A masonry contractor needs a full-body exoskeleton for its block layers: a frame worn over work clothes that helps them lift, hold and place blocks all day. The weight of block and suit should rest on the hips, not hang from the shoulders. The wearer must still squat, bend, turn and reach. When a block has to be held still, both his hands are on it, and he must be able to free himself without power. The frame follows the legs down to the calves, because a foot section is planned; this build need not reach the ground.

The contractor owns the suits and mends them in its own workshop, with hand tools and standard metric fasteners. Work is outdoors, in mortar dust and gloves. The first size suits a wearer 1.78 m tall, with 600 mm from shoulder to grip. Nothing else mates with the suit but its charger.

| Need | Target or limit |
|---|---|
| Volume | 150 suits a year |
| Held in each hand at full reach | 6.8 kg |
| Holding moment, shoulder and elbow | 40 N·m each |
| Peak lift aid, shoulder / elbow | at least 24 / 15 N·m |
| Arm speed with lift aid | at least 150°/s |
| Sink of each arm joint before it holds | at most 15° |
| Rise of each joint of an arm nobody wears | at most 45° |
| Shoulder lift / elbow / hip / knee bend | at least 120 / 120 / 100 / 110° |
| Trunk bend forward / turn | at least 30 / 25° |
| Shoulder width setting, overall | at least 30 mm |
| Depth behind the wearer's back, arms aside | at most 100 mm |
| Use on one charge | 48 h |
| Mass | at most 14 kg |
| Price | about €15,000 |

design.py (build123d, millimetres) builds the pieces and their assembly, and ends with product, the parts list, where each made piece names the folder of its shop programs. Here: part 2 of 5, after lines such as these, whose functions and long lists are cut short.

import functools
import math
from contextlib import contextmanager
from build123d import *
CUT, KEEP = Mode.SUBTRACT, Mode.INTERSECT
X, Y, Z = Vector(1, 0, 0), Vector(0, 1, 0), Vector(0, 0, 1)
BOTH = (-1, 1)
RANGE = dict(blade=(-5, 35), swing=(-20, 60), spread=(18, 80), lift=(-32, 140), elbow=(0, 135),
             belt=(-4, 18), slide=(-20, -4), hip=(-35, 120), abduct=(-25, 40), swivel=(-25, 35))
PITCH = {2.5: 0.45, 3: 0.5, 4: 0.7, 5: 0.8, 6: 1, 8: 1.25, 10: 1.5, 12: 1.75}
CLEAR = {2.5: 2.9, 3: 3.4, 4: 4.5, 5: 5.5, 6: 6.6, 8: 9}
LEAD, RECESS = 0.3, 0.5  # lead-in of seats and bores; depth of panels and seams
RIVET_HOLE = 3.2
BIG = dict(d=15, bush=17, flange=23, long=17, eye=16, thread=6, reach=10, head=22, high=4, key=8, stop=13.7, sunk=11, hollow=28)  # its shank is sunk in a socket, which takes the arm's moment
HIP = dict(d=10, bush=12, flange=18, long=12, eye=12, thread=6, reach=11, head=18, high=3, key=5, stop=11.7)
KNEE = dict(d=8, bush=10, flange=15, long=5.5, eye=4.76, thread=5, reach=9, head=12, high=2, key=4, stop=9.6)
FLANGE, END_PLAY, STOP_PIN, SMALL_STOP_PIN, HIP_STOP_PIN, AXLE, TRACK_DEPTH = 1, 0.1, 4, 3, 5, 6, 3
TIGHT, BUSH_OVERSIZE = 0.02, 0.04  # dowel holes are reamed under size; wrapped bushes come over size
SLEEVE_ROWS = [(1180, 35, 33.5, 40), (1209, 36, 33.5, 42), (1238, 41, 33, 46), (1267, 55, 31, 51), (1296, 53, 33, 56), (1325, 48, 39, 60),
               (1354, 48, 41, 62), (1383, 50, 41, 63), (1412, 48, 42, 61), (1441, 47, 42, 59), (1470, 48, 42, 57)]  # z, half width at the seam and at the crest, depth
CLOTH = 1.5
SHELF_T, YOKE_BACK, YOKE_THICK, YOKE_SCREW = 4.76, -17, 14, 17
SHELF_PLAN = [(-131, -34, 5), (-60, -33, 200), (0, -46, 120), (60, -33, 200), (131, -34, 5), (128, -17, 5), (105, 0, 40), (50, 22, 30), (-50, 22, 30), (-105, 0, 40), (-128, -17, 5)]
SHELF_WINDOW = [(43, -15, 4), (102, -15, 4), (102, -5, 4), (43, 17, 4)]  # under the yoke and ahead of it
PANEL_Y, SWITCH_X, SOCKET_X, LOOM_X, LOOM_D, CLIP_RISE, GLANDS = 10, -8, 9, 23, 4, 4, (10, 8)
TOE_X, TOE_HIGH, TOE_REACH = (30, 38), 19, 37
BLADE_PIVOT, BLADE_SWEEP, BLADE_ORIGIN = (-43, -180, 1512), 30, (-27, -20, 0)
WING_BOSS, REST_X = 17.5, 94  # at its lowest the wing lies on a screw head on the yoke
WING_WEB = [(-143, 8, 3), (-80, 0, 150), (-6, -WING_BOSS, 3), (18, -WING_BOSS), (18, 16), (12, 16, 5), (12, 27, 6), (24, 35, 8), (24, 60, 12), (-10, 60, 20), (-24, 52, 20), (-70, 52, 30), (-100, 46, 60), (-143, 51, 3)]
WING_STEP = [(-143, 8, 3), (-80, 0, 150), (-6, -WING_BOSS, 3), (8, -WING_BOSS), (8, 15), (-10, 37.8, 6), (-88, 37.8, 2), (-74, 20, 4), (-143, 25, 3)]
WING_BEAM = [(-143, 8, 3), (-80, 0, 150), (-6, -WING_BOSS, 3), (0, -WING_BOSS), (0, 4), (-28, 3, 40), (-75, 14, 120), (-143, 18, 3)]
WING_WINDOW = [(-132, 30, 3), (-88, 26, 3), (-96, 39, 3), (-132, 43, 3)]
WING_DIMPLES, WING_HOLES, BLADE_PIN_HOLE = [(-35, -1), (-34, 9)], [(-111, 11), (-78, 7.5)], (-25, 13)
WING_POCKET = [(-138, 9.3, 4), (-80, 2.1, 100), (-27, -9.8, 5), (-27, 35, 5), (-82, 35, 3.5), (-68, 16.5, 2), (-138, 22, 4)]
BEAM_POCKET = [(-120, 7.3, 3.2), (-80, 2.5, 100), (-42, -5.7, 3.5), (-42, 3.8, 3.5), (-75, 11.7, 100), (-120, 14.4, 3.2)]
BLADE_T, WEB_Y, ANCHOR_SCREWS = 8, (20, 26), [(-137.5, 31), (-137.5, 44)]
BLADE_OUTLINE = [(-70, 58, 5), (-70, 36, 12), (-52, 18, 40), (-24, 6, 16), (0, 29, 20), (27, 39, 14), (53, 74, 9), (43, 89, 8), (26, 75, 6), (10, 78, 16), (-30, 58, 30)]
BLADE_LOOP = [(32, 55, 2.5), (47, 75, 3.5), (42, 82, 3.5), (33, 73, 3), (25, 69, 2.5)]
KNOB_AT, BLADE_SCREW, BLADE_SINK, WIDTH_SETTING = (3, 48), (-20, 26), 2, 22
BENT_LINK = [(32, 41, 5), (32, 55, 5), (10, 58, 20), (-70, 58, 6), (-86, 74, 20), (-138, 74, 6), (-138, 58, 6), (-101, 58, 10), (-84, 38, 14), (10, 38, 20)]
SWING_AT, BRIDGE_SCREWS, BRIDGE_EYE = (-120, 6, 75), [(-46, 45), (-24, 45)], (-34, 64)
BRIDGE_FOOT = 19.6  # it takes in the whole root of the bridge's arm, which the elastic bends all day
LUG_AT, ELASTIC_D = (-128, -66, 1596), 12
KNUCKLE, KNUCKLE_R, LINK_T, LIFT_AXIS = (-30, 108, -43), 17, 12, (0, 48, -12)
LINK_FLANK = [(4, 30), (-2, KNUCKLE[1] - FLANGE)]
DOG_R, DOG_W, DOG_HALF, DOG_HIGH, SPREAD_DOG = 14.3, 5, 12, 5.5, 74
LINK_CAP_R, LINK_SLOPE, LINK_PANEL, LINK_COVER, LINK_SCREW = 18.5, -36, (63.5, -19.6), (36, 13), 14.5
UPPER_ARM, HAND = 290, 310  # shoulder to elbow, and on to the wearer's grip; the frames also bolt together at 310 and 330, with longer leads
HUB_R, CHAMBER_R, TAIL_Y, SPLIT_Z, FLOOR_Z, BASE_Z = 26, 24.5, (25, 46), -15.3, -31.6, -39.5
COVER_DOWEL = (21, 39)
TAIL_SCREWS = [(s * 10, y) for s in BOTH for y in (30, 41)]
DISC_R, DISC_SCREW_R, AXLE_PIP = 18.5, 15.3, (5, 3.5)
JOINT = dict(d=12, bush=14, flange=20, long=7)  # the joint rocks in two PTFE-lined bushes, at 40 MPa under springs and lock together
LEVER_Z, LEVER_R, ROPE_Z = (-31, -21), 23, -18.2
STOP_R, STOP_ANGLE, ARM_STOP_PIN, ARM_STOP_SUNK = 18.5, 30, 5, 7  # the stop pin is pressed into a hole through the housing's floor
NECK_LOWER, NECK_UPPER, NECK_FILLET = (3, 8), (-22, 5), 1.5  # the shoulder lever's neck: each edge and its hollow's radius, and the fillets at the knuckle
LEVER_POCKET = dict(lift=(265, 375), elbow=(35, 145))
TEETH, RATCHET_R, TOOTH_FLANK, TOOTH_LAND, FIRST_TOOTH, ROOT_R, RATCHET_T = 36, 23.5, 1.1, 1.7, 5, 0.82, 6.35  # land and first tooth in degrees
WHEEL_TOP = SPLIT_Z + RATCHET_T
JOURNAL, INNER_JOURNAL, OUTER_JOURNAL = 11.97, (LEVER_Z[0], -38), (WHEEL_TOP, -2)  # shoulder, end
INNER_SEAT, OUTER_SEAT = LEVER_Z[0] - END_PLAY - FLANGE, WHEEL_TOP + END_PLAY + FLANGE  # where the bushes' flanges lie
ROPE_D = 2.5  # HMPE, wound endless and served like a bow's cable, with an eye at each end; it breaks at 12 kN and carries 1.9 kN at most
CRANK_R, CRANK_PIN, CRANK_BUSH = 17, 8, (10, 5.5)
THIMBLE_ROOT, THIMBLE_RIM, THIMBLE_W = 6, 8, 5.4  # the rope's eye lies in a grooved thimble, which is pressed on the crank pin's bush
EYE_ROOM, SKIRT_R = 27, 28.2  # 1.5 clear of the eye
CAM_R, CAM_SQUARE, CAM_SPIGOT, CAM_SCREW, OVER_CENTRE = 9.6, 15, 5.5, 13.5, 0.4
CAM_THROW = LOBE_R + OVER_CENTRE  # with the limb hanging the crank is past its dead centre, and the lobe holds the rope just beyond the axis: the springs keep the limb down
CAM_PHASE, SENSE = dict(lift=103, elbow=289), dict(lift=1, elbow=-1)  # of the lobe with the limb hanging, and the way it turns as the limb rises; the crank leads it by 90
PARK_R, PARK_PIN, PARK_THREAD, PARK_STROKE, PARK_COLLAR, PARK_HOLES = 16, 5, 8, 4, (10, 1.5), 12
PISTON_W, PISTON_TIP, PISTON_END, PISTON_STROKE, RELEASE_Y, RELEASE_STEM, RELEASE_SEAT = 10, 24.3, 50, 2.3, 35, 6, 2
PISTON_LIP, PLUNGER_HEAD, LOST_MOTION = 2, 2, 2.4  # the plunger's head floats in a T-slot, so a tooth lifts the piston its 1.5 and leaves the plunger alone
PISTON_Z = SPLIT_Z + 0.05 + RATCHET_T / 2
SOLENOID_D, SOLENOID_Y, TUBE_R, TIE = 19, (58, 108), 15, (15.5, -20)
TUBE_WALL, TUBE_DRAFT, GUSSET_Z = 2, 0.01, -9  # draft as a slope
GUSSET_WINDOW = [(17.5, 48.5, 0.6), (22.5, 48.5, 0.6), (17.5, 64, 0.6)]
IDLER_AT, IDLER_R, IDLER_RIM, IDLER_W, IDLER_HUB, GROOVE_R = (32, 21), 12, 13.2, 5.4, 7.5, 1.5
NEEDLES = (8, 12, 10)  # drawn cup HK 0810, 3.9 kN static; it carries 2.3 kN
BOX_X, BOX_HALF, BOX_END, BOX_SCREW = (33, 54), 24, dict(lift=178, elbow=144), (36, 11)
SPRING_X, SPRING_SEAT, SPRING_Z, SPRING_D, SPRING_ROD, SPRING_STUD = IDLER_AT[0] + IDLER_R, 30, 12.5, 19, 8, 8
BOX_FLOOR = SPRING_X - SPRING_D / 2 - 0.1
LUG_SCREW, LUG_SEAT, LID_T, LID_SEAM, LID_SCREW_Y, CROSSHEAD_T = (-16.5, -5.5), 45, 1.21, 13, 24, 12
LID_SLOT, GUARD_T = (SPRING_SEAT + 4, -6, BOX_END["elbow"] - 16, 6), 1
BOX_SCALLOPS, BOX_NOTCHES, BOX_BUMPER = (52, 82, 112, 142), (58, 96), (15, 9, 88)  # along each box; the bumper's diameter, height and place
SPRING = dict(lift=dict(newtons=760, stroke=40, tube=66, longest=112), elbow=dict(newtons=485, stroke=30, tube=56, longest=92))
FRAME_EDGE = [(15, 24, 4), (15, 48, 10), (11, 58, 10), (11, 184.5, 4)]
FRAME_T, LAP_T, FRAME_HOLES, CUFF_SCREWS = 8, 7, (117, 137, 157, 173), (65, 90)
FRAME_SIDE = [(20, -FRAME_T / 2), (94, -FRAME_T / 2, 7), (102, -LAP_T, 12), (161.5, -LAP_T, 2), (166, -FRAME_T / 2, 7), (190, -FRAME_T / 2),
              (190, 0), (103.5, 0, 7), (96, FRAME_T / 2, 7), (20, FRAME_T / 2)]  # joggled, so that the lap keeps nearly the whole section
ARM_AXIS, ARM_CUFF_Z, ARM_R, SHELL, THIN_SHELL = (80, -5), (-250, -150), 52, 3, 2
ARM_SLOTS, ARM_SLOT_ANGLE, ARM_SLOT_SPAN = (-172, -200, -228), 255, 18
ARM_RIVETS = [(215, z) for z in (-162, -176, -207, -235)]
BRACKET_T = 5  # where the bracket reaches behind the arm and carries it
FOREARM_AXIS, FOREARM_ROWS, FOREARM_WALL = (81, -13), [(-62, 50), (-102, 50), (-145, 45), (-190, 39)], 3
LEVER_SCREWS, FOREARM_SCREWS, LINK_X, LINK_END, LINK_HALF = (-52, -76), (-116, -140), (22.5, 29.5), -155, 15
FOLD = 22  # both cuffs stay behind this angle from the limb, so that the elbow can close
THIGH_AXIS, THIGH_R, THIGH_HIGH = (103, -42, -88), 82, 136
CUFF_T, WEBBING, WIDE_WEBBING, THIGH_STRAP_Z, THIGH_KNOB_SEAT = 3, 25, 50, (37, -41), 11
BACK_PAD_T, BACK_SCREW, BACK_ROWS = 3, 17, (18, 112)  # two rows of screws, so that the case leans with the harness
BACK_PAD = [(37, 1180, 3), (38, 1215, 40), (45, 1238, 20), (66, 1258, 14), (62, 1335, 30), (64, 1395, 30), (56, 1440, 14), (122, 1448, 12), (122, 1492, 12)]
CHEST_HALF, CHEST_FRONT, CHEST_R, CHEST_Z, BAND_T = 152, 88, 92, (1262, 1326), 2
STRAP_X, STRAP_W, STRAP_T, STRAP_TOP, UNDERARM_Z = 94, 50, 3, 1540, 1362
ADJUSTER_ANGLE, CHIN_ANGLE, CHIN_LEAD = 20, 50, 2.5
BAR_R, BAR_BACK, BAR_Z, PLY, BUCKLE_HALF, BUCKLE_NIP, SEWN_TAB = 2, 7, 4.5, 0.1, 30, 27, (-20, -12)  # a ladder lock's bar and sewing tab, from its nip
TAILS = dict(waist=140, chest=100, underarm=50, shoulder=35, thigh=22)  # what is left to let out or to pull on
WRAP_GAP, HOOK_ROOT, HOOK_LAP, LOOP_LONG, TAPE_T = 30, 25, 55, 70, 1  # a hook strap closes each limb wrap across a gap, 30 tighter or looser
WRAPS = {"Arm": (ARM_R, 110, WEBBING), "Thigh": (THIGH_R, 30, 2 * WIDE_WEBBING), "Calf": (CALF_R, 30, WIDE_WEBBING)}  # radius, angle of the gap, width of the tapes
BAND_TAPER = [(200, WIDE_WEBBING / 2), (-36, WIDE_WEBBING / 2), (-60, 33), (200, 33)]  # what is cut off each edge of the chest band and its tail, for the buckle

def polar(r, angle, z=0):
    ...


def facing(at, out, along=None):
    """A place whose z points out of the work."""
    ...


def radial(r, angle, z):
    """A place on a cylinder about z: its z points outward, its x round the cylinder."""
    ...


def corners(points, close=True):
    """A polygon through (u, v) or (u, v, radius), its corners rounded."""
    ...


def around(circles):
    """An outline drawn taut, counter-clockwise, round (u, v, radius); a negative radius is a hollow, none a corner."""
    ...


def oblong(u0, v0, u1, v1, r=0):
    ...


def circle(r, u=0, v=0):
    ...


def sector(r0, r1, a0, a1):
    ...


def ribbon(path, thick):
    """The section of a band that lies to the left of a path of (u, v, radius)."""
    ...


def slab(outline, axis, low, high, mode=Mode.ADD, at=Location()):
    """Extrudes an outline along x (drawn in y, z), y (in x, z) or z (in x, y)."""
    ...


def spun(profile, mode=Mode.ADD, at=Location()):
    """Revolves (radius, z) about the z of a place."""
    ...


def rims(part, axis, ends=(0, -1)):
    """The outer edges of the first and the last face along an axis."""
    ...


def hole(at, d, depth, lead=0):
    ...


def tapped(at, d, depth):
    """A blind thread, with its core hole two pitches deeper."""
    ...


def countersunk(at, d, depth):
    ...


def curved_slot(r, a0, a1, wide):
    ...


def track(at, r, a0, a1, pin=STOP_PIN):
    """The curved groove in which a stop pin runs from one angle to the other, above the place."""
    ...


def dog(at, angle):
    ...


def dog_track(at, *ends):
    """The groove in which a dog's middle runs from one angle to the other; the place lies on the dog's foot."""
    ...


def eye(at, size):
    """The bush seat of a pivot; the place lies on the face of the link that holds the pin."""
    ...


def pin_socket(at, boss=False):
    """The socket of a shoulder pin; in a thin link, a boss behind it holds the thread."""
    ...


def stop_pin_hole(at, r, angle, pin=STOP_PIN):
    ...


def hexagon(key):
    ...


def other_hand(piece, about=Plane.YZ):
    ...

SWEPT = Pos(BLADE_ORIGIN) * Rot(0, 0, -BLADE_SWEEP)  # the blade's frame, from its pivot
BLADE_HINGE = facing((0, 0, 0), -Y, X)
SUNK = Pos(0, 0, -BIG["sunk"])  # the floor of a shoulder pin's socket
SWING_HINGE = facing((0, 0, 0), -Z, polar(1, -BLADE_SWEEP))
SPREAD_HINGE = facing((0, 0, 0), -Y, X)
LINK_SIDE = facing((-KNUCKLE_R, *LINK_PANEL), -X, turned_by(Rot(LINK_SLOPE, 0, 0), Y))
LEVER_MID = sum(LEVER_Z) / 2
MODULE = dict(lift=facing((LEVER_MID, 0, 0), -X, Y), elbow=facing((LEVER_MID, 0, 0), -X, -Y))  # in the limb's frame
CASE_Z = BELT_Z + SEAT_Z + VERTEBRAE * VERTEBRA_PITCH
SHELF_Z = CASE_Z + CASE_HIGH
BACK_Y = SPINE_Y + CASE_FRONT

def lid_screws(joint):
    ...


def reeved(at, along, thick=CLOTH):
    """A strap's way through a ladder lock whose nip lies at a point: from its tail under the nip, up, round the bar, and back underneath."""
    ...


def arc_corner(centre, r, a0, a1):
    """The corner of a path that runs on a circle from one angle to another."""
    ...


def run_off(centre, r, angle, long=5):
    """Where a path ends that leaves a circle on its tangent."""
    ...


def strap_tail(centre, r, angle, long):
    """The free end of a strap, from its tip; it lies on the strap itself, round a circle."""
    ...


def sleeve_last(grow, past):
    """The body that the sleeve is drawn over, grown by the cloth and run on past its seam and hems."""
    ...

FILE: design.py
def make_spine_sleeve():
    with BuildPart() as part:
        add(sleeve_last(CLOTH, 3))
        slab(oblong(-90, -90, 90, 0), "z", SLEEVE_ROWS[0][0] - CASE_Z, SLEEVE_ROWS[-1][0] - CASE_Z, KEEP)
        add(sleeve_last(0, 3), mode=CUT)
    return part.part


def make_sleeve_tab():
    with BuildPart() as part:
        slab(corners([(-12, 6), (-12, -14, 6), (-7, -28, 5), (7, -28, 5), (12, -14, 6), (12, 6)]), "y", -CLOTH, 0)
    return part.part


# ---------------------------------------------------------------- harness
PAD_Y = BACK_Y + BACK_PAD_T
CHEST_PATH = [(-BUCKLE_NIP, CHEST_FRONT), (-CHEST_HALF, CHEST_FRONT, CHEST_R), (-CHEST_HALF, PAD_Y, CHEST_R), (-25, PAD_Y)]
CHEST_TAIL = [*strap_tail((CHEST_R - CHEST_HALF, CHEST_FRONT - CHEST_R), CHEST_R, 90, TAILS["chest"]), *reeved(CHEST_PATH[0], -X, BAND_T)]
UNDERARM_HALF, UNDERARM_R, UNDERARM_BUCKLE, SHOULDER_R = 142, THIGH_R + CLOTH, -36, 125
UNDERARM_CENTRE, SHOULDER_CENTRE = (UNDERARM_HALF - UNDERARM_R, PAD_Y + UNDERARM_R), (CHEST_FRONT - CLOTH - SHOULDER_R, -SHOULDER_R)
THIGH_BUCKLE, THIGH_TAB, THIGH_LOOP = 306, 232, 274  # angles round the cuff


def live_end(centre, r, angle, tail):
    """The end of a strap that a ladder buckle on a circle holds."""
    return [*strap_tail(centre, r, angle, TAILS[tail]), *reeved(Vector(centre) + polar(r, angle), polar(1, angle + 90))]


def tab_end(r, angle):
    """Where the strap ends that such a buckle is sewn on."""
    return angle + math.degrees(SEWN_TAB[1] / r)


UNDERARM_PATH = [*live_end(UNDERARM_CENTRE, UNDERARM_R, UNDERARM_BUCKLE, "underarm"), arc_corner(UNDERARM_CENTRE, UNDERARM_R, UNDERARM_BUCKLE, 0), (UNDERARM_HALF, CHEST_FRONT, 22), (4, CHEST_FRONT)]
UNDERARM_TAB = [(35, PAD_Y), arc_corner(UNDERARM_CENTRE, UNDERARM_R, -90, tab_end(UNDERARM_R, UNDERARM_BUCKLE)), run_off(UNDERARM_CENTRE, UNDERARM_R, tab_end(UNDERARM_R, UNDERARM_BUCKLE), 0.5)]
THIGH_PATH = [*live_end((0, 0), UNDERARM_R, 0, "thigh"), arc_corner((0, 0), UNDERARM_R, 0, 21), run_off((0, 0), UNDERARM_R, 21, 3)]
BRACE_PATH = [*live_end((0, 0), SHOULDER_R, -ADJUSTER_ANGLE, "shoulder"), arc_corner((0, 0), SHOULDER_R, -ADJUSTER_ANGLE, 0), (SHOULDER_R, STRAP_TOP - SHOULDER_R - UNDERARM_Z + WEBBING / 2)]
BRACE_END = -tab_end(SHOULDER_R, -ADJUSTER_ANGLE - 1)
SHOULDER_PATH = [run_off(SHOULDER_CENTRE, SHOULDER_R, BRACE_END, -2), arc_corner(SHOULDER_CENTRE, SHOULDER_R, BRACE_END, 90), (PAD_Y, 0, 62), (PAD_Y, 1452 - STRAP_TOP)]


def make_back_pad():
    with BuildPart() as part:
        slab(corners([*BACK_PAD, *[(-x, z, r) for x, z, r in BACK_PAD[::-1]]]), "y", 0, BACK_PAD_T, at=Pos(0, 0, -CASE_Z))
        for s in BOTH:
            for z in BACK_ROWS:
                hole(facing((s * BACK_SCREW, 0, z), -Y), CLEAR[4], BACK_PAD_T)
    return part.part


def make_pad_plate():
    """Spreads the pull of the harness round one row of the back pad's screws"""
    with BuildPart() as part:
        slab(oblong(-28, -12, 28, 12, 7), "y", 0, LID_T)
        for s in BOTH:
            hole(facing((s * BACK_SCREW, 0, 0), -Y), CLEAR[4], LID_T)
    return part.part


def make_band(path, thick, wide):
    with BuildPart() as part:
        slab(ribbon(path, thick), "z", -wide / 2, wide / 2)
    return part.part


def make_chest_band():
    band, tail = make_band(CHEST_PATH, BAND_T, CHEST_Z[1] - CHEST_Z[0]), make_band([*CHEST_TAIL, CHEST_PATH[0]], BAND_T, WIDE_WEBBING)
    with BuildPart() as part:
        add(band)
        for s in BOTH:
            slab(corners([(x, s * z) for x, z in BAND_TAPER]), "y", CHEST_FRONT - BAND_T, CHEST_FRONT, CUT)
        add(tail)
    return part.part


def make_underarm_strap():
    return make_band(UNDERARM_PATH, CLOTH, WEBBING)


def make_underarm_tab():
    return make_band(UNDERARM_TAB, CLOTH, WEBBING)


def make_shoulder_strap():
    return make_band(SHOULDER_PATH, STRAP_T, STRAP_W)


def make_shoulder_webbing():
    """Runs from the underarm strap up through the adjuster on the padded strap"""
    return make_band(BRACE_PATH, CLOTH, WIDE_WEBBING)


def make_webbing(r, half):
    """A length of webbing that lies on a round cuff or band."""
    with BuildPart() as part:
        slab(sector(r, r + CLOTH, -half, half), "z", -WEBBING / 2, WEBBING / 2)
    return part.part


def make_chest_tab():
    return make_webbing(CHEST_R, 32)


# ---------------------------------------------------------------- yoke and shoulder links
def make_yoke_shelf():
    with BuildPart() as part:
        slab(corners(SHELF_PLAN), "z", 0, SHELF_T)
        hole(Pos(SWITCH_X, PANEL_Y, SHELF_T), 12, SHELF_T)
        hole(Pos(SOCKET_X, PANEL_Y, SHELF_T), 8, SHELF_T)
        for s, gland in zip(BOTH, GLANDS):
            hole(Pos(s * YOKE_SCREW, YOKE_BACK + YOKE_THICK / 2, SHELF_T), CLEAR[6], SHELF_T)
            hole(Pos(s * LOOM_X, PANEL_Y, SHELF_T), gland, SHELF_T)
            slab(corners([(s * x, y, r) for x, y, r in SHELF_WINDOW]), "z", 0, SHELF_T, CUT)
    return part.part


YOKE_RISE, YOKE_SADDLE, YOKE_ARM, HOOK_SCREW, HOOK_SLEEVE = BLADE_PIVOT[2] - SHELF_Z - SHELF_T, 24, 17, 13, (9, 8)


def make_yoke():
    x = -BLADE_PIVOT[0]
    half = [(104, 0, 0), (100, YOKE_ARM - 4, 4), (x + 24, YOKE_ARM + 7, -7), (x, YOKE_RISE, 17), (x - 21, YOKE_SADDLE + 3.5, -3.5)]
    with BuildPart() as part:
        slab(around([*half, *[(-u, v, r) for u, v, r in half[::-1]]]), "y", 0, YOKE_THICK)
        chamfer(rims(part, Axis.Y, [0]), 0.8)
        hole(facing((0, 0, HOOK_SCREW), -Y), 6, YOKE_THICK)
        for s in BOTH:
            pivot = Pos(s * x, 0, YOKE_RISE) * BLADE_HINGE
            slab(corners([(s * u, v, 3.3) for u, v in ((40, 2.5), (REST_X - 7, 2.5), (REST_X - 7, 14), (40, 14))]), "y", 0, YOKE_THICK - 3, CUT)
            slab(oblong(s * TOE_X[0], 0, s * TOE_X[1], TOE_HIGH), "y", YOKE_THICK, TOE_REACH)
            pin_socket(pivot, boss=True)
            stop_pin_hole(pivot, BIG["stop"], 270)
            tapped(Pos(s * REST_X, YOKE_THICK / 2, YOKE_ARM), 5, 10)
            hole(facing((s * YOKE_SCREW, YOKE_THICK / 2, 0), -Z), CLEAR[6], YOKE_SADDLE)
    return part.part


def make_hanging_hook():
    with BuildPart() as part:
        slab(corners([(0, 0), (0, 40, 4), (-14, 47, 12), (-38, 44, 14), (-40, 0, 14)]), "x", -13, 13)
        fillet([e for e in rims(part, Axis.X) if e.center().Y < -1 and e.center().Z > 1], 3)
        slab(oblong(-31, 8, -9, 36, 9), "x", -13, 13, CUT)
        slab(oblong(-6, 6, 6, 30, 5), "y", -45, -HOOK_SLEEVE[1], CUT)
        hole(facing((0, 0, HOOK_SCREW), Y), HOOK_SLEEVE[0] + 0.3, HOOK_SLEEVE[1])
    return part.part


@functools.cache
def make_wing():
    pivot = SWEPT.inverse()
    cheek = pivot * BLADE_HINGE * Pos(0, 0, FLANGE + BIG["eye"])
    with BuildPart() as part:
        slab(corners([(-45, -WING_BOSS), (WING_BOSS, -WING_BOSS, 17.4), (WING_BOSS, 16, 15.9), (-45, 16)]), "y", -FLANGE - BIG["eye"], -FLANGE, at=pivot)
        slab(oblong(-1.5, -20, 60, 20), "y", -20, 60, KEEP)
        slab(corners(WING_WEB), "y", *WEB_Y)
        slab(corners(WING_STEP), "y", BLADE_T, WEB_Y[0])
        slab(corners(WING_BEAM), "y", 0, BLADE_T)
        slab(oblong(-33, -40, 40, 19, 6), "y", -FLANGE, 30, CUT, pivot)
        slab(oblong(-45, -40, 30, -FLANGE - BIG["eye"]), "z", -20, 20, CUT, pivot)
        slab(corners(WING_WINDOW), "y", BLADE_T, WEB_Y[1], CUT)
        slab(corners(WING_POCKET), "y", BLADE_T + 2.5, WEB_Y[1], CUT)
        slab(corners(BEAM_POCKET), "y", 4.5, WEB_Y[1], CUT)
        for x, z in WING_HOLES:
            hole(facing((x, 0, z), -Y), 2, BLADE_T + 2.5)
        eye(pivot * BLADE_HINGE, BIG)
        slab(around([(-22, z, 1.7) for z in (-7, 11)]), "z", -1.5, 0, CUT, cheek)
        for spot in WING_DIMPLES:
            hole(cheek * Pos(spot), 3.5, 3)
        track(pivot * BLADE_HINGE * Pos(0, 0, FLANGE), BIG["stop"], 267 + RANGE["blade"][0], 270 + RANGE["blade"][1])
        slab(circle(7, *KNOB_AT), "y", WEB_Y[0], WEB_Y[0] + 10)
        hole(facing((KNOB_AT[0], WEB_Y[0], KNOB_AT[1]), -Y), 6, 10)
        hole(facing((BLADE_SCREW[0], BLADE_T, BLADE_SCREW[1]), -Y), 5, 21)
        for d, spots in ((4, BRIDGE_SCREWS), (3, ANCHOR_SCREWS)):
            for x, z in spots:
                hole(facing((x, WEB_Y[1], z), Y), d, WEB_Y[1] - WEB_Y[0])
    return part.part


def make_wing_right():
    return other_hand(make_wing())


@functools.cache
def make_wing_guard():
    """Pads the wing's end where it passes the wearer's shoulder blade."""
    end = WING_WEB[0][0]
    with BuildPart() as part:
        slab(corners([(end, 12), (end, WEB_Y[1]), (end + 10, WEB_Y[1]), (end + 10, WEB_Y[1] + 3, 1), (end - 6, WEB_Y[1] + 3, 5), (end - 6, 12, 3)]), "z", 0, 54)
        for z in (14, 27, 40):
            slab(circle(3, end - 7, z), "y", 10, 32, CUT)
        for x, z in ANCHOR_SCREWS:
            hole(facing((x, WEB_Y[1], z), -Y), CLEAR[3], 3)
    return part.part


def make_wing_guard_right():
    return other_hand(make_wing_guard())


@functools.cache
def make_blade_plate():
    with BuildPart() as part:
        slab(corners(BLADE_OUTLINE), "y", 0, BLADE_T)
        fillet(rims(part, Axis.Y, [0]), 2)
        slab(corners(BLADE_LOOP), "y", 0, BLADE_T, CUT)
        for k in range(6):
            slab(oblong(-1.3, -22 - 3.6 * k, 1.3, 0, 1.25), "y", 0, 1, CUT, Pos(-57 + 5 * k, 0, 54) * Rot(0, 10, 0))
        slab(corners([(-65, 53, 5), (-65, 38, 7), (-49, 22, 30), (-29, 13, 5), (-29, 35, 4), (-11, 35, 5), (-11, 61, 5), (-29, 53, 30)]), "y", 3.5, BLADE_T, CUT)  # lightening pocket
        hole(facing((KNOB_AT[0], 0, KNOB_AT[1]), -Y), CLEAR[6], BLADE_T)
        hole(facing((BLADE_PIN_HOLE[0], 0, BLADE_PIN_HOLE[1]), -Y), 2, BLADE_T)
        hole(facing((BLADE_SCREW[0], 0, BLADE_SCREW[1]), -Y), 14, BLADE_SINK)
        countersunk(facing((BLADE_SCREW[0], BLADE_SINK, BLADE_SCREW[1]), -Y), 5, BLADE_T)
    return part.part


def make_blade_plate_right():
    return other_hand(make_blade_plate())


@functools.cache
def make_bent_link():
    hinge = Pos(SWING_AT) * Rot(0, 0, BLADE_SWEEP) * SWING_HINGE
    with BuildPart() as part:
        slab(corners(BENT_LINK), "y", 2 * SWING_AT[1] - WEB_Y[0], WEB_Y[0])
        fillet(rims(part, Axis.Y), 4)
        slab(oblong(-70.5, 30, 40, 80), "y", -10, BLADE_T, CUT)
        slab(oblong(KNOB_AT[0] - 3.4, KNOB_AT[1] - 3.4, KNOB_AT[0] + WIDTH_SETTING + 3.4, KNOB_AT[1] + 3.4, 3.3), "y", 0, WEB_Y[0], CUT)
        eye(hinge, BIG)
        dog(Pos(SWING_AT) * Pos(0, 0, -FLANGE), 0)
    return part.part


def make_bent_link_right():
    return other_hand(make_bent_link())


@functools.cache
def make_shoulder_link():
    x, y, z = KNUCKLE
    front, back, r, cap = y - FLANGE, y - FLANGE - BIG["eye"], KNUCKLE_R, LINK_CAP_R
    with BuildPart() as part:
        slab(corners([(0, 0), (26, 0, 12), (back - 11, z - 2, 14), (front, z - 2), (front, z + r), (back - 4, z + r, 14), (28, LINK_T, 30), (0, LINK_T)]), "x", -r, r)
        slab(corners([(-r, 0), (r, 0), (r, 10), (*LINK_FLANK[0], 20), (*LINK_FLANK[1], 5), (-r, front)]), "z", -60, 20, KEEP)
        spun([(0, 0), (cap, 0), (cap, LINK_T + 3, 3), (0, LINK_T + 3)], at=Pos(cap - r, 0))
        slab(around([(x, z, r), (-10, z - 10.5, -5), (-6, z - 5.5, 0), (-6, z + r, 0)]), "y", back, front)
        slab(around([(LINK_SCREW - 8, 0, 5), (7 - LINK_SCREW, 0, 4)]), "z", -10, 0, CUT, LINK_SIDE)
        slab(around([(-LINK_SCREW - u, 0, 3) for u in (8, 19)]), "z", -10, 0, CUT, LINK_SIDE)
        for s in BOTH:
            tapped(LINK_SIDE * Pos(s * LINK_SCREW, 0), 2.5, 5.5)
        pin_socket(SWING_HINGE, boss=True)
        dog_track(Pos(0, 0, -FLANGE), *[-BLADE_SWEEP - a for a in RANGE["swing"]])
        eye(Pos(KNUCKLE) * SPREAD_HINGE, BIG)
        dog_track(Pos(KNUCKLE) * SPREAD_HINGE, *[SPREAD_DOG - a for a in RANGE["spread"]])
    return part.part


def make_link_cover():
    long, wide = LINK_COVER
    with BuildPart() as part:
        slab(oblong(-long / 2, -wide / 2, long / 2, wide / 2, 1.5), "z", 0, LID_T)
        for s in BOTH:
            hole(Pos(s * LINK_SCREW, 0, LID_T), CLEAR[2.5], LID_T)
    return part.part


def make_shoulder_link_right():
    return other_hand(make_shoulder_link())


LUG = SWEPT.inverse() * Pos(Vector(LUG_AT) - Vector(BLADE_PIVOT))


@functools.cache
def make_shoulder_bridge():
    x, z = BRIDGE_EYE
    lug = LUG.position
    with BuildPart() as part:
        slab(around([(x, z, 16), (BRIDGE_SCREWS[0][0], 45, 7), (BRIDGE_SCREWS[1][0], 45, 7)]), "y", WEB_Y[1], WEB_Y[1] + BRIDGE_FOOT)
        fillet(rims(part, Axis.Y), 1.5)
        rows = [(x - 8, 27, 45, 50, 73), (-72, 37, 55, 61, 78), (-96, 56, 76, 65, 78), (lug.X - 2, lug.Y - 10, lug.Y + 6, lug.Z - 18, lug.Z - 8)]
        loft([Plane.YZ.offset(u) * Face(oblong(y0, z0, y1, z1, 3)) for u, y0, y1, z0, z1 in rows])
        slab(corners([(-14, -20, 6), (16, -20, 8), (14, 10, 10), (-20, 30, 8), (-28, 16, 7), (-14, -2, 10)]), "x", -13, 13, at=LUG)
        slab(oblong(-7, 9, 7, 20, 4), "y", -30, -8, CUT, LUG)
        for along in (8, 15, 22):
            slab(oblong(-1.5, -2, 1.5, 3), "x", -13, 13, CUT, LUG * Pos(0, 14, 10) * Rot(-30, 0, 0) * Pos(0, -along - 4))
        hole(LUG * facing((-30, 0, 0), -X), ELASTIC_D + 0.6, 70)
        slab(oblong(0, 1 - ELASTIC_D / 2, 20, ELASTIC_D / 2 - 1), "x", -13, 13, CUT, LUG)  # the cord, thinned by stretching, goes in from the front
        spun([(7, 0), (7, -1.5), (12, -1.5), (12, 0)], CUT, facing((x, WEB_Y[1], z), -Y))
        hole(facing((x, WEB_Y[1], z), -Y), 8, BRIDGE_FOOT)
        for u, v in BRIDGE_SCREWS:
            hole(facing((u, WEB_Y[1], v), -Y), CLEAR[4], BRIDGE_FOOT)
    return part.part


def make_shoulder_bridge_right():
    return other_hand(make_shoulder_bridge())


def pin_shank(size):
    """A pin's outline from its shoulder to its cap."""
    r = size["d"] / 2 - 0.02
    return [(r - 0.2, 0), (r, 0.2), (r, size.get("sunk", 0) + FLANGE + size["eye"] + 2 * END_PLAY)]


def make_pivot_pin(size):
    """A shouldered pin with a stepped cap; z = 0 is its shoulder."""
    shank, thread, head, pitch = pin_shank(size), size["thread"] / 2, size["head"] / 2, PITCH[size["thread"]]
    under = shank[-1][1]
    top, neck = under + size["high"], round(thread - 0.7 * pitch, 1)
    with BuildPart() as part:
        spun([(0, -size["reach"]), (neck, -size["reach"]), (thread, thread - neck - size["reach"]), (thread, -2 * pitch), (neck, -2 * pitch), (neck, 0),
              *shank, (head, under), (head, top - 0.8), (head - 0.8, top), (0.6 * head + 1, top), (0.6 * head, top + 1), (0, top + 1)])
        slab(hexagon(size["key"]), "z", top + 1 - 0.7 * size["key"], top + 1, CUT)
        if "hollow" in size:
            hole(Pos(0, 0, top + 1), size["key"] - 0.5, size["hollow"])
    return part.part


def make_shoulder_pin():
    return make_pivot_pin(BIG)


def make_hip_pin():
    return make_pivot_pin(HIP)


def make_knee_pin():
    return make_pivot_pin(KNEE)


# ---------------------------------------------------------------- arm joint module
def idler_room(*reliefs):
    """Clears the idler's rim or hub, each given as (radius, width)."""
    for r, wide in reliefs:
        slab(circle(r + 0.6, *IDLER_AT), "z", ROPE_Z - wide / 2 - 0.5, ROPE_Z + wide / 2 + 0.5, CUT)

@functools.cache
def make_joint_housing():
    with BuildPart() as part:
        slab(around([(0, 0, HUB_R), (HUB_R - 3, TAIL_Y[1] - 3, 3), (3 - HUB_R, TAIL_Y[1] - 3, 3)]), "z", BASE_Z, SPLIT_Z)
        chamfer(rims(part, Axis.Z, [0]), 1.5)
        slab(oblong(-30, -30, 30, TAIL_Y[0]), "z", FLOOR_Z, 0, CUT)
        idler_room((IDLER_RIM, IDLER_W), (IDLER_HUB, NEEDLES[2]))
        slab(circle(EYE_ROOM), "z", ROPE_Z - THIMBLE_W / 2 - 0.5, SPLIT_Z, CUT)
        slab(curved_slot(17.5, 175, 340, 11), "z", BASE_Z + 2, FLOOR_Z, CUT)  # lightening pocket
        slab(circle(JOINT["flange"] / 2 + 0.5), "z", INNER_SEAT, FLOOR_Z, CUT)
        hole(Pos(0, 0, INNER_SEAT), JOINT["bush"], INNER_SEAT - BASE_Z, LEAD)
        for x, y in TAIL_SCREWS:
            hole(Pos(x, y, SPLIT_Z), CLEAR[4], 30)
        slab(oblong(-5.5, EYE_ROOM + 1.2, 5.5, TAIL_Y[1] - 3, 3.5), "z", BASE_Z, SPLIT_Z - 4, CUT)  # lightening pocket
        hole(Pos(polar(STOP_R, STOP_ANGLE, FLOOR_Z)), ARM_STOP_PIN - TIGHT, FLOOR_Z - BASE_Z, LEAD)
        tapped(facing((HUB_R, BOX_SCREW[0], ROPE_Z - BOX_SCREW[1]), X), 4, 9)
        for s in BOTH:
            slab(oblong(s * (FRAME_EDGE[0][0] + 0.03), 27, s * 19.5, 41, 1), "z", BASE_Z - 2.5, BASE_Z)  # two ribs key the frame
            hole(Pos(s * COVER_DOWEL[0], COVER_DOWEL[1], SPLIT_Z), STOP_PIN - TIGHT, 5.5, LEAD)
            tapped(facing((s * TIE[0], TAIL_Y[1], TIE[1]), Y), 3, 8)
    return part.part


def make_joint_housing_reversed():
    return other_hand(make_joint_housing())


@functools.cache
def make_joint_cover():
    skirt = LEVER_Z[1] + 0.4
    with BuildPart() as part:
        slab(around([(0, 0, HUB_R), (HUB_R - 4, -17.5, 4), (HUB_R - 3, TAIL_Y[1] - 3, 3), (3 - HUB_R, TAIL_Y[1] - 3, 3)]), "z", skirt, 0)
        chamfer(rims(part, Axis.Z, [-1]), 2.5)
        slab(around([(0, 0, SKIRT_R), (HUB_R - 4, -17.5, 4), (HUB_R - 4, 20, 4), (4 - HUB_R, 20, 4)]), "z", skirt, SPLIT_Z + 2)
        slab(corners([(-30, TAIL_Y[0] - 0.1), (0, TAIL_Y[0] - 0.1), (0, -11), (30, -11), (30, 50), (-30, 50)]), "z", skirt, SPLIT_Z, CUT)  # tail and rope's way
        slab(circle(CHAMBER_R), "z", skirt, OUTER_SEAT, CUT)
        slab(circle(EYE_ROOM), "z", skirt, SPLIT_Z, CUT)
        for outline in (*[curved_slot(16.5, a - 10, a + 10, 10.5) for a in (0, 180, 270)], around([(-19, 29.2, 4), (-19, 31, 4)])):  # lightening pockets
            slab(outline, "z", SPLIT_Z, -2, CUT)
        slab(oblong(-PISTON_W / 2 - 0.05, 0, PISTON_W / 2 + 0.05, 50), "z", skirt, WHEEL_TOP + 0.1, CUT)
        idler_room((IDLER_HUB, NEEDLES[2]))
        hole(facing((0, 0, OUTER_SEAT), -Z), JOINT["bush"], -OUTER_SEAT, LEAD)
        hole(Pos(0, PARK_R), PARK_THREAD, -OUTER_SEAT)
        slab(around([(0, RELEASE_Y + y, RELEASE_STEM / 2 + 0.3) for y in (-PISTON_STROKE, LOST_MOTION)]), "z", WHEEL_TOP, 0, CUT)
        for x, y in TAIL_SCREWS:
            countersunk(Pos(x, y, 0), 4, 20)
        for k in range(4):
            hole(Pos(polar(DISC_SCREW_R, 45 + 90 * k)), 2.5, 8)
        tapped(facing((HUB_R, BOX_SCREW[0], ROPE_Z + BOX_SCREW[1]), X), 4, 9)
        tapped(facing((HUB_R, *LUG_SCREW), X), 4, 7)
        for s in BOTH:
            hole(facing((s * COVER_DOWEL[0], COVER_DOWEL[1], SPLIT_Z), -Z), STOP_PIN + TIGHT, 4.5, LEAD)
    return part.part


def make_joint_cover_right():
    return other_hand(make_joint_cover())


def make_bearing_disc():
    with BuildPart() as part:
        slab(circle(DISC_R), "z", 0, LID_T)
        slab(around([(0, y, PARK_COLLAR[0] / 2 + 0.5) for y in (PARK_R, HUB_R)]), "z", 0, LID_T, CUT)
        hole(Pos(0, 0, LID_T), AXLE_PIP[0] + 1, LID_T)
        for k in range(4):
            hole(Pos(polar(DISC_SCREW_R, 45 + 90 * k, LID_T)), CLEAR[2.5], LID_T)
    return part.part


def cam_square(play):
    half = CAM_SQUARE / 2 + play
    return oblong(CAM_THROW - half, -half, CAM_THROW + half, half, 2.6)


@functools.cache
def make_cam_wheel():
    """Journal, ratchet, crank pin, lobe and the square that drives the lever, in one"""
    teeth = []
    for angle in range(FIRST_TOOTH, 360, 360 // TEETH):
        root = polar(RATCHET_R - TOOTH_FLANK, angle) + polar(ROOT_R, angle + 90)
        teeth += [(spot.X, spot.Y, r) for spot, r in ((polar(RATCHET_R, angle - TOOTH_LAND), 0), (polar(RATCHET_R, angle), 0), (root, -ROOT_R))]
    r, (foot, end), pip, high = JOURNAL / 2, OUTER_JOURNAL, AXLE_PIP[0] / 2, AXLE_PIP[1]
    with BuildPart() as part:
        slab(cam_square(-0.02), "z", LEVER_Z[1] - CAM_SPIGOT, LEVER_Z[1])
        chamfer(rims(part, Axis.Z, [0]), 0.4)
        slab(circle(CAM_R, CAM_THROW), "z", LEVER_Z[1], SPLIT_Z)
        slab(around(teeth), "z", SPLIT_Z, WHEEL_TOP)
        slab(circle(CRANK_PIN / 2 - 0.02, 0, -CRANK_R), "z", LEVER_Z[1] + END_PLAY, SPLIT_Z)
        spun([(0, foot), (r, foot), (r, end - 0.5), (r - 0.5, end), (pip, end), (pip, high - 0.5), (pip - 0.5, high), (0, high)])
        tapped(facing((CAM_SCREW, 0, LEVER_Z[1] - CAM_SPIGOT), -Z), 5, 8.5)
        for angle in range(0, 360, 360 // PARK_HOLES):
            hole(Pos(polar(PARK_R, CAM_PHASE["lift"] - 90 + angle, WHEEL_TOP)), PARK_PIN + 0.2, PARK_STROKE + 0.5, LEAD)
    return part.part


def make_cam_wheel_reversed():
    return other_hand(make_cam_wheel(), Plane.XZ)


def lever_hub(joint):
    """The inner journal, the socket for the cam's square, a lightening pocket across from it, and the stop track."""
    low, high = LEVER_Z
    r, end = JOURNAL / 2, INNER_JOURNAL[1]
    spun([(0, end), (r - 0.5, end), (r, end + 0.5), (r, low), (0, low)])
    slab(cam_square(0), "z", high - CAM_SPIGOT - 0.2, high, CUT, Rot(0, 0, CAM_PHASE[joint]))
    countersunk(facing(polar(CAM_SCREW, CAM_PHASE[joint], low), -Z), 5, 6)
    slab(curved_slot(14.5, *LEVER_POCKET[joint], 11), "z", high - 5, high, CUT)
    track(Pos(0, 0, low), STOP_R, *[STOP_ANGLE - SENSE[joint] * a for a in RANGE[joint]], ARM_STOP_PIN)


@functools.cache
def make_shoulder_lever():
    face, back, rise = -LIFT_AXIS[1], 14 - LIFT_AXIS[1], LIFT_AXIS[2]
    (lower, scallop), (upper, hollow) = NECK_LOWER, NECK_UPPER
    knuckle = MODULE["lift"].inverse() * Pos(-Vector(LIFT_AXIS)) * SPREAD_HINGE
    with BuildPart() as part:
        slab(around([(0, 0, LEVER_R), (back, lower + scallop, -scallop), (back, lower, 0), (back - 3, lower, 0), (back - 3, -28, 0), (back, -28, 0), (back + hollow, upper - hollow, -hollow)]), "z", *LEVER_Z)
        slab(circle(KNUCKLE_R, rise, LEVER_MID), "x", face, back)
        slab(circle(scallop, back, lower + scallop), "z", LEVER_MID - KNUCKLE_R, LEVER_MID + KNUCKLE_R, CUT)
        fillet(part.edges().filter_by(Axis.Y).filter_by_position(Axis.X, back - 1, back + 1), NECK_FILLET)
        lever_hub("lift")
        pin_socket(knuckle)
        tapped(knuckle * SUNK, BIG["thread"], BIG["reach"] + 1.5)
        dog(knuckle, SPREAD_DOG)
    return part.part


def make_shoulder_lever_right():
    return other_hand(make_shoulder_lever())


@functools.cache
def make_elbow_lever():
    x, (first, last) = -FOREARM_AXIS[1], LEVER_SCREWS
    waist = (first + last) / 2
    with BuildPart() as part:
        slab(around([(0, 0, LEVER_R), (x - 18, -32, -9), (x, first, 11), (x - 15, waist, -7), (x, last, 11), (x + 15, waist, -7), (x, first, 11), (x + 28, -30, -20)]), "z", *LEVER_Z)
        chamfer(rims(part, Axis.Z), 1)
        lever_hub("elbow")
        for y in LEVER_SCREWS:
            hole(Pos(x, y, LEVER_Z[1]), 13, 4, 1)
            hole(Pos(x, y, LEVER_Z[1]), CLEAR[6], 10)
    return part.part


def make_elbow_lever_right():
    return other_hand(make_elbow_lever())


def make_lock_piston():
    """Its square flank holds a tooth; its ramp lets the teeth pass when the limb rises"""
    half, lip = PISTON_W / 2, PISTON_END - PISTON_LIP
    with BuildPart() as part:
        slab(corners([(-0.1, PISTON_TIP, 0.4), (-0.1, PISTON_TIP + 3.5, 1.7), (half, PISTON_TIP + 3.5, 0.5), (half, PISTON_END, 0.5), (-half, PISTON_END, 0.5),
                      (-half, PISTON_TIP + 3.4, 1), (-1.2, PISTON_TIP, 0.4)]), "z", -RATCHET_T / 2, RATCHET_T / 2)
        slab(oblong(-3.5, lip - PLUNGER_HEAD - LOST_MOTION, 3.5, lip, 1), "z", -RATCHET_T, RATCHET_T, CUT)
        slab(oblong(-1.7, lip - 1, 1.7, PISTON_END), "z", -RATCHET_T, RATCHET_T, CUT)
        hole(Pos(0, RELEASE_Y, RATCHET_T / 2), 3, RATCHET_T)  # in the soft shank
    return part.part


def make_release_slide():
    """A gloved thumb pushes it away from the hub: that draws the piston and sets the plunger on its magnet, with no power. It also covers its slot"""
    half = [(8, 0.3), (8, 4.5, 1), (5.5, 4.5, 1), (3.5, RELEASE_SEAT)]
    with BuildPart() as part:
        slab(corners([*half, *[(-p[0], *p[1:]) for p in half[::-1]]]), "x", -6, 6)
        slab(circle(RELEASE_STEM / 2), "z", PISTON_Z + RATCHET_T / 2, RELEASE_SEAT)
        hole(Pos(0, 0, RELEASE_SEAT), CLEAR[3], 12)
    return part.part


def tube_section(grow=0):
    x, z = TIE
    return around([(0, PISTON_Z, TUBE_R + grow), (-x, z, 4 + grow), (0, PISTON_Z - 0.1, TUBE_R + grow), (x, z, 4 + grow)])


def tapered(first, start, last, end, mode=Mode.ADD):
    """Lofts between two outlines, drawn in x, z, along y."""
    loft([Pos(0, y, 0) * Plane.XZ.location * Face(outline) for outline, y in ((first, start), (last, end))], ruled=True, mode=mode)


def tube_cores(mouth, floor, mode):
    """The room and the halves of the tie holes that open to one end of the lock tube."""
    r, middle = TUBE_R - TUBE_WALL, (TAIL_Y[1] + SOLENOID_Y[1]) / 2
    out, deep, half = Y * math.copysign(1, mouth - floor), abs(mouth - floor), abs(mouth - middle)
    spun([(0, 0), (r, 0), (r - TUBE_DRAFT * deep, -deep), (0, -deep)], mode, facing((0, mouth, PISTON_Z), out))
    for s in BOTH:
        spun([(0, 0), (1.8 + TUBE_DRAFT * half, 0), (1.8, -half), (0, -half)], mode, facing((s * TIE[0], mouth, TIE[1]), out))


def gusset_window(side, mode):
    slab(corners([(side * x, y, r) for x, y, r in GUSSET_WINDOW]), "z", GUSSET_Z - 2, 25, mode)


def make_lock_tube():
    """A moulded shell; the solenoid seats on the wall across it"""
    start, (seat, end) = TAIL_Y[1], SOLENOID_Y
    with BuildPart() as part:
        tapered(tube_section(TUBE_DRAFT * (end - start)), start, tube_section(), end)
        tapered(oblong(1 - HUB_R, GUSSET_Z - 1.5, HUB_R - 1, GUSSET_Z + 1.5), start, oblong(-14, GUSSET_Z - 1, 14, GUSSET_Z + 1), start + 36)
        tube_cores(start, seat - TUBE_WALL, CUT)
        tube_cores(end, seat, CUT)
        for angle in (90, 210, 330):  # three ribs centre the solenoid
            turn, r = Pos(0, PISTON_Z) * Rot(0, 0, angle + 180), SOLENOID_D / 2 + 0.1
            tapered(turn * oblong(r, -0.7, TUBE_R - 1, 0.7), seat, turn * oblong(r + 0.2, -0.5, TUBE_R - 1, 0.5), seat + 18)
        hole(facing((0, seat, PISTON_Z), Y), 9, TUBE_WALL)
        tapered(oblong(-1.6, FLOOR_Z, 1.6, PISTON_Z), end - 7, oblong(-2, FLOOR_Z, 2, PISTON_Z), end, CUT)  # the lead leaves toward the frame
        for s in BOTH:
            gusset_window(s, CUT)
    return part.part


def make_tube_cap():
    with BuildPart() as part:
        slab(tube_section(), "y", 0, LID_T)
        for s in BOTH:
            hole(facing((s * TIE[0], 0, TIE[1]), -Y), CLEAR[3], LID_T)
    return part.part


def box_outline(joint):
    end, low, high = BOX_END[joint], -BOX_HALF, BOX_HALF
    return corners([(4, low + 9, 4), (20, low, 10), (end - 7, low, 4), (end, low + 7, 4), (end, high - 7, 4), (end - 7, high, 4), (20, high, 10), (4, high - 9, 4)])


def box_inside(joint):
    """Two beds for the springs' tubes with the rope's way between them, the crosshead's room, the idler's slot and the screw holes"""
    end, mouth = BOX_END[joint], SPRING_SEAT + SPRING[joint]["tube"] + 0.2
    nose = (6.5, 13.5) if joint == "lift" else (LID_SEAM + 1, 18)  # of the lightening pockets
    near, far = [SPRING_Z + s * (SPRING_X - BOX_FLOOR) for s in BOTH]
    (x, y), rim, hub = IDLER_AT, IDLER_W / 2 + 0.4, NEEDLES[2] / 2 + END_PLAY
    slab(oblong(mouth + 2.5, -far, end - 7.8, far, 2.4), "x", BOX_FLOOR, BOX_X[1], CUT)
    slab(oblong(SPRING_SEAT, 4 - far, mouth + 6, far - 4, 2.4), "x", SPRING_X - 2.5, BOX_X[1], CUT)
    slab(oblong(SPRING_SEAT, -8, y + IDLER_RIM + 3, 8), "x", BOX_FLOOR, BOX_X[1], CUT)
    slab(oblong(y - IDLER_RIM - 2, -rim, y + IDLER_RIM + 2, rim, 2.4), "x", HUB_R, x + IDLER_RIM + 0.8, CUT)
    slab(oblong(y - IDLER_HUB - 2.5, -hub, y + IDLER_HUB + 2.5, hub, 2.4), "x", HUB_R, x + IDLER_HUB + 0.5, CUT)
    slab(oblong(0, -rim, y, rim), "x", HUB_R, x + 4, CUT)  # the rope comes in here
    hole(Pos(x, y, BOX_HALF), NEEDLES[0] - TIGHT, 2 * BOX_HALF)
    for v in lid_screws(joint):
        tapped(facing((BOX_X[1], v, 0), X), 3, 6)
    for s in BOTH:
        slab(oblong(SPRING_SEAT, s * near, mouth, s * far, 2.4), "x", BOX_FLOOR, BOX_X[1], CUT)
        slab(oblong(mouth - 1, s * (near + 4), mouth + 4, s * (far - 4)), "x", SPRING_X - SPRING_ROD / 2 - 1, BOX_X[1], CUT)
        countersunk(facing((BOX_FLOOR, BOX_SCREW[0], s * BOX_SCREW[1]), X), 4, BOX_FLOOR - HUB_R)
        slab(corners([(nose[0], s * 6.5, 2.5), (26, s * 6.5, 2.5), (26, s * 21.5, 2.5), (20, s * 21.5, 5), (nose[0], s * nose[1], 2.5)]), "x", x + 6.5, BOX_X[1], CUT)


def make_shoulder_box():
    with BuildPart() as part:
        slab(box_outline("lift"), "x", HUB_R, BOX_X[1])
        slab(oblong(TAIL_Y[1] - 3, -30, 200, 30), "x", HUB_R, BOX_X[0], CUT)
        slab(oblong(0, -30, 12, 30), "x", HUB_R, BOX_X[0], CUT)  # clears the lever with the arm raised
        box_inside("lift")
        for y in BOX_SCALLOPS:
            slab(circle(4, BOX_X[0] + 1, y), "z", BOX_HALF - 0.8, BOX_HALF, CUT)
        for s in BOTH:
            hole(facing((SPRING_X, BOX_END["lift"], s * 10), Y), 3, 8)
    return part.part


@functools.cache
def make_elbow_box():
    y, z, face = LUG_SCREW[0], LUG_SCREW[1] - ROPE_Z, BOX_X[1] + LID_T
    with BuildPart() as part:
        slab(around([(y, z, 11), (24, -18, 4.5), (24, 18, 4.5)]), "x", LUG_SEAT - 2, face)
        slab(circle(5.5, y, z), "x", HUB_R, face)
        slab(box_outline("elbow"), "x", HUB_R, face)
        slab(oblong(LID_SEAM - 0.3, -30, 200, 30), "x", BOX_X[1], face, CUT)  # the lid lies flush with the lug
        slab(oblong(TAIL_Y[1] - 3, -30, 200, 30), "x", HUB_R, BOX_X[0], CUT)
        slab(around([(y, z, 5), (y + 14, z - 4, 5)]), "x", LUG_SEAT, face, CUT)
        slab(oblong(0, -30, 12, 30), "x", HUB_R, BOX_X[0] + 3, CUT)
        hole(facing((BOX_X[1], y, z), X), CLEAR[4], 30)
        box_inside("elbow")
        for s in BOTH:
            for v in BOX_NOTCHES:
                slab(circle(3, BOX_X[1] - 1, v), "z", *sorted((s * (BOX_HALF - RECESS), s * BOX_HALF)), CUT)
    return part.part


def make_elbow_box_right():
    return other_hand(make_elbow_box())


def make_box_lid(joint, slotted=False, thick=LID_T):
    with BuildPart() as part:
        slab(box_outline(joint), "x", 0, thick)
        if joint == "elbow":
            slab(oblong(0, -30, LID_SEAM, 30), "x", 0, thick, CUT)
        for y in lid_screws(joint):
            hole(facing((0, y, 0), -X), CLEAR[3], thick)
        if slotted:
            slab(oblong(*LID_SLOT, 4), "x", 0, thick, CUT)
    return part.part


def make_shoulder_lid():
    return make_box_lid("lift")


def make_elbow_lid():
    return make_box_lid("elbow")


def make_slotted_lid():
    return make_box_lid("elbow", slotted=True)


def make_slot_guard():
    """Lies under the slotted lid and shuts the box against fingers and grit."""
    return make_box_lid("elbow", thick=GUARD_T)


def make_idler():
    bore, hub, rim, root = NEEDLES[1] / 2, NEEDLES[2] / 2, IDLER_W / 2, IDLER_R - ROPE_D / 2
    half = [(bore, hub), (IDLER_HUB, hub), (IDLER_HUB, rim), (IDLER_RIM, rim), (IDLER_RIM, GROOVE_R), (root, GROOVE_R, GROOVE_R)]
    with BuildPart() as part:
        spun([*half, *[(p[0], -p[1], *p[2:]) for p in half[::-1]]])
    return part.part


def make_rope_thimble():
    bore, side = CRANK_BUSH[0] / 2, THIMBLE_W / 2
    half = [(bore, side), (THIMBLE_RIM, side), (THIMBLE_RIM, GROOVE_R), (THIMBLE_ROOT, GROOVE_R, GROOVE_R)]
    with BuildPart() as part:
        spun([*half, *[(p[0], -p[1], *p[2:]) for p in half[::-1]]])
    return part.part


def make_crosshead():
    """Both rods screw into it, and a dowel across its slot takes the rope's other eye"""
    half = CROSSHEAD_T / 2
    with BuildPart() as part:
        slab(around([(0, s * SPRING_Z, half) for s in BOTH]), "y", 0, CROSSHEAD_T)
        slab(around([(0, s * 4.5, 1.8) for s in BOTH]), "y", 0, CROSSHEAD_T, CUT)
        hole(facing((half, half, 0), X), AXLE - TIGHT, CROSSHEAD_T, LEAD)
        for s in BOTH:
            hole(facing((0, 0, s * SPRING_Z), -Y), 6, CROSSHEAD_T)
    return part.part


def make_coil(outer, wire, length):
    with BuildPart() as part:
        spun([(outer / 2 - wire, 0), (outer / 2, 0), (outer / 2, length), (outer / 2 - wire, length)])
    return part.part


PISTON_SPRING = dict(outer=6.4, wire=0.45, coils=7, free=16, fitted=SOLENOID_Y[0] - PISTON_END + PISTON_STROKE)


def make_piston_spring():
    return make_coil(PISTON_SPRING["outer"], PISTON_SPRING["wire"], PISTON_SPRING["fitted"])


def make_arm_frame():
    """One half of the upper arm's spar; z = 0 is the face of its lap."""
    with BuildPart() as part:
        slab(corners([(s * x, y, r) for s in BOTH for x, y, r in FRAME_EDGE[::s]]), "z", -FRAME_T, FRAME_T)
        slab(corners(FRAME_SIDE), "x", -20, 20, KEEP)
        for x, y in [*TAIL_SCREWS, *[(0, y) for y in CUFF_SCREWS]]:
            hole(Pos(x, y, FRAME_T / 2), 4, FRAME_T)
        for y in FRAME_HOLES:
            hole(Pos(0, y, 0), CLEAR[5], FRAME_T)
    return part.part


# ---------------------------------------------------------------- arm cuffs, each about the limb's own axis
FRAME_X = LEVER_MID - BASE_Z + FRAME_T  # the frame's inner face


def elbow_room(axis_y, elbow_z, way):
    """Takes away what would meet the other cuff when the elbow closes."""
    far = 300
    slab(corners([(-axis_y, elbow_z), (far, elbow_z), (far * math.tan(math.radians(FOLD)) - axis_y, elbow_z + way * far)]), "x", -70, 70, CUT)


def rounded_panel(r0, r1, a0, a1, z0, z1, corner):
    """A curved panel with rounded corners."""
    with BuildPart() as part:
        slab(sector(r0, r1, a0, a1), "z", z0, z1)
        fillet([e for e in part.edges().filter_by(GeomType.LINE) if abs(e.length - r1 + r0) < 1e-3], corner)
    return part.part


@functools.cache
def make_cuff_bracket():
    face, heights = FRAME_X - ARM_AXIS[0], [y - UPPER_ARM for y in CUFF_SCREWS]
    panels = [rounded_panel(ARM_R, ARM_R + t, *span, ARM_CUFF_Z[0] + 4, ARM_CUFF_Z[1] - 4, 8) for t, span in ((SHELL, (160, 220)), (BRACKET_T, (200, 275)))]
    with BuildPart() as part:
        slab(oblong(-ARM_AXIS[1] - 20, heights[0] - 10, -ARM_AXIS[1] + 10, heights[1] + 10, 6), "x", face, face + 12)
        slab(circle(ARM_R + 1), "z", *ARM_CUFF_Z, CUT)
        add(panels)
        slab(sector(ARM_R + 1, ARM_R + 2 * SHELL, 188, 226), "z", ARM_CUFF_Z[0] + 6, ARM_CUFF_Z[1] - 6)  # carries the arm's load to the block
        for z in heights:
            hole(facing((face + 12, -ARM_AXIS[1], z), X), 8.4, 8)
            hole(facing((face + 12, -ARM_AXIS[1], z), X), CLEAR[4], 12)
        for z in ARM_SLOTS:
            hole(radial(ARM_R + BRACKET_T, ARM_SLOT_ANGLE, z), 4, BRACKET_T + 1)
        for angle, z in ARM_RIVETS:
            hole(radial(ARM_R + 2 * SHELL, angle, z), 7, SHELL)
            hole(radial(ARM_R + SHELL, angle, z), RIVET_HOLE, 5)
    return part.part


def make_cuff_bracket_right():
    return other_hand(make_cuff_bracket())


@functools.cache
def make_arm_shell():
    r = ARM_R + BRACKET_T
    panel = rounded_panel(r, r + 2.5, 228, 378, *ARM_CUFF_Z, 8)
    with BuildPart() as part:
        add(panel)
        for z in ARM_SLOTS:
            slab(sector(r - 1, r + 3, ARM_SLOT_ANGLE - ARM_SLOT_SPAN, ARM_SLOT_ANGLE), "z", z - 1.8, z + 1.8, CUT)
            for angle in (ARM_SLOT_ANGLE - ARM_SLOT_SPAN, ARM_SLOT_ANGLE):
                hole(radial(r + 3, angle, z), 4, 5)
        for z in (-186, -214):
            slab(sector(r - 1, r + 3, 220, 300), "z", z - 0.6, z + 0.6, CUT)  # the three tabs slide apart
    return part.part


def make_arm_shell_right():
    return other_hand(make_arm_shell())


def from_gap(wrap, side, long=0):
    """The angle of a place on a limb wrap, so far from one edge of its gap."""
    r, gap, _ = WRAPS[wrap]
    return gap + side * math.degrees((WRAP_GAP / 2 + long) / r)


@functools.cache
def make_arm_liner():
    """The pad behind the arm, which runs on as the strap in front of it."""
    with BuildPart() as part:
        slab(sector(ARM_R - 4, ARM_R, from_gap("Arm", 1), from_gap("Arm", -1) + 360), "z", ARM_CUFF_Z[0] - 10, ARM_CUFF_Z[1] + 6)
        slab(sector(ARM_R - 5, ARM_R + 1, 18, 162), "z", ARM_CUFF_Z[0] - 10, ARM_CUFF_Z[1] - 20, CUT)
        for angle, z in ARM_RIVETS:
            hole(radial(ARM_R, angle, z), RIVET_HOLE, 6)
    return part.part


def make_arm_liner_right():
    return other_hand(make_arm_liner())
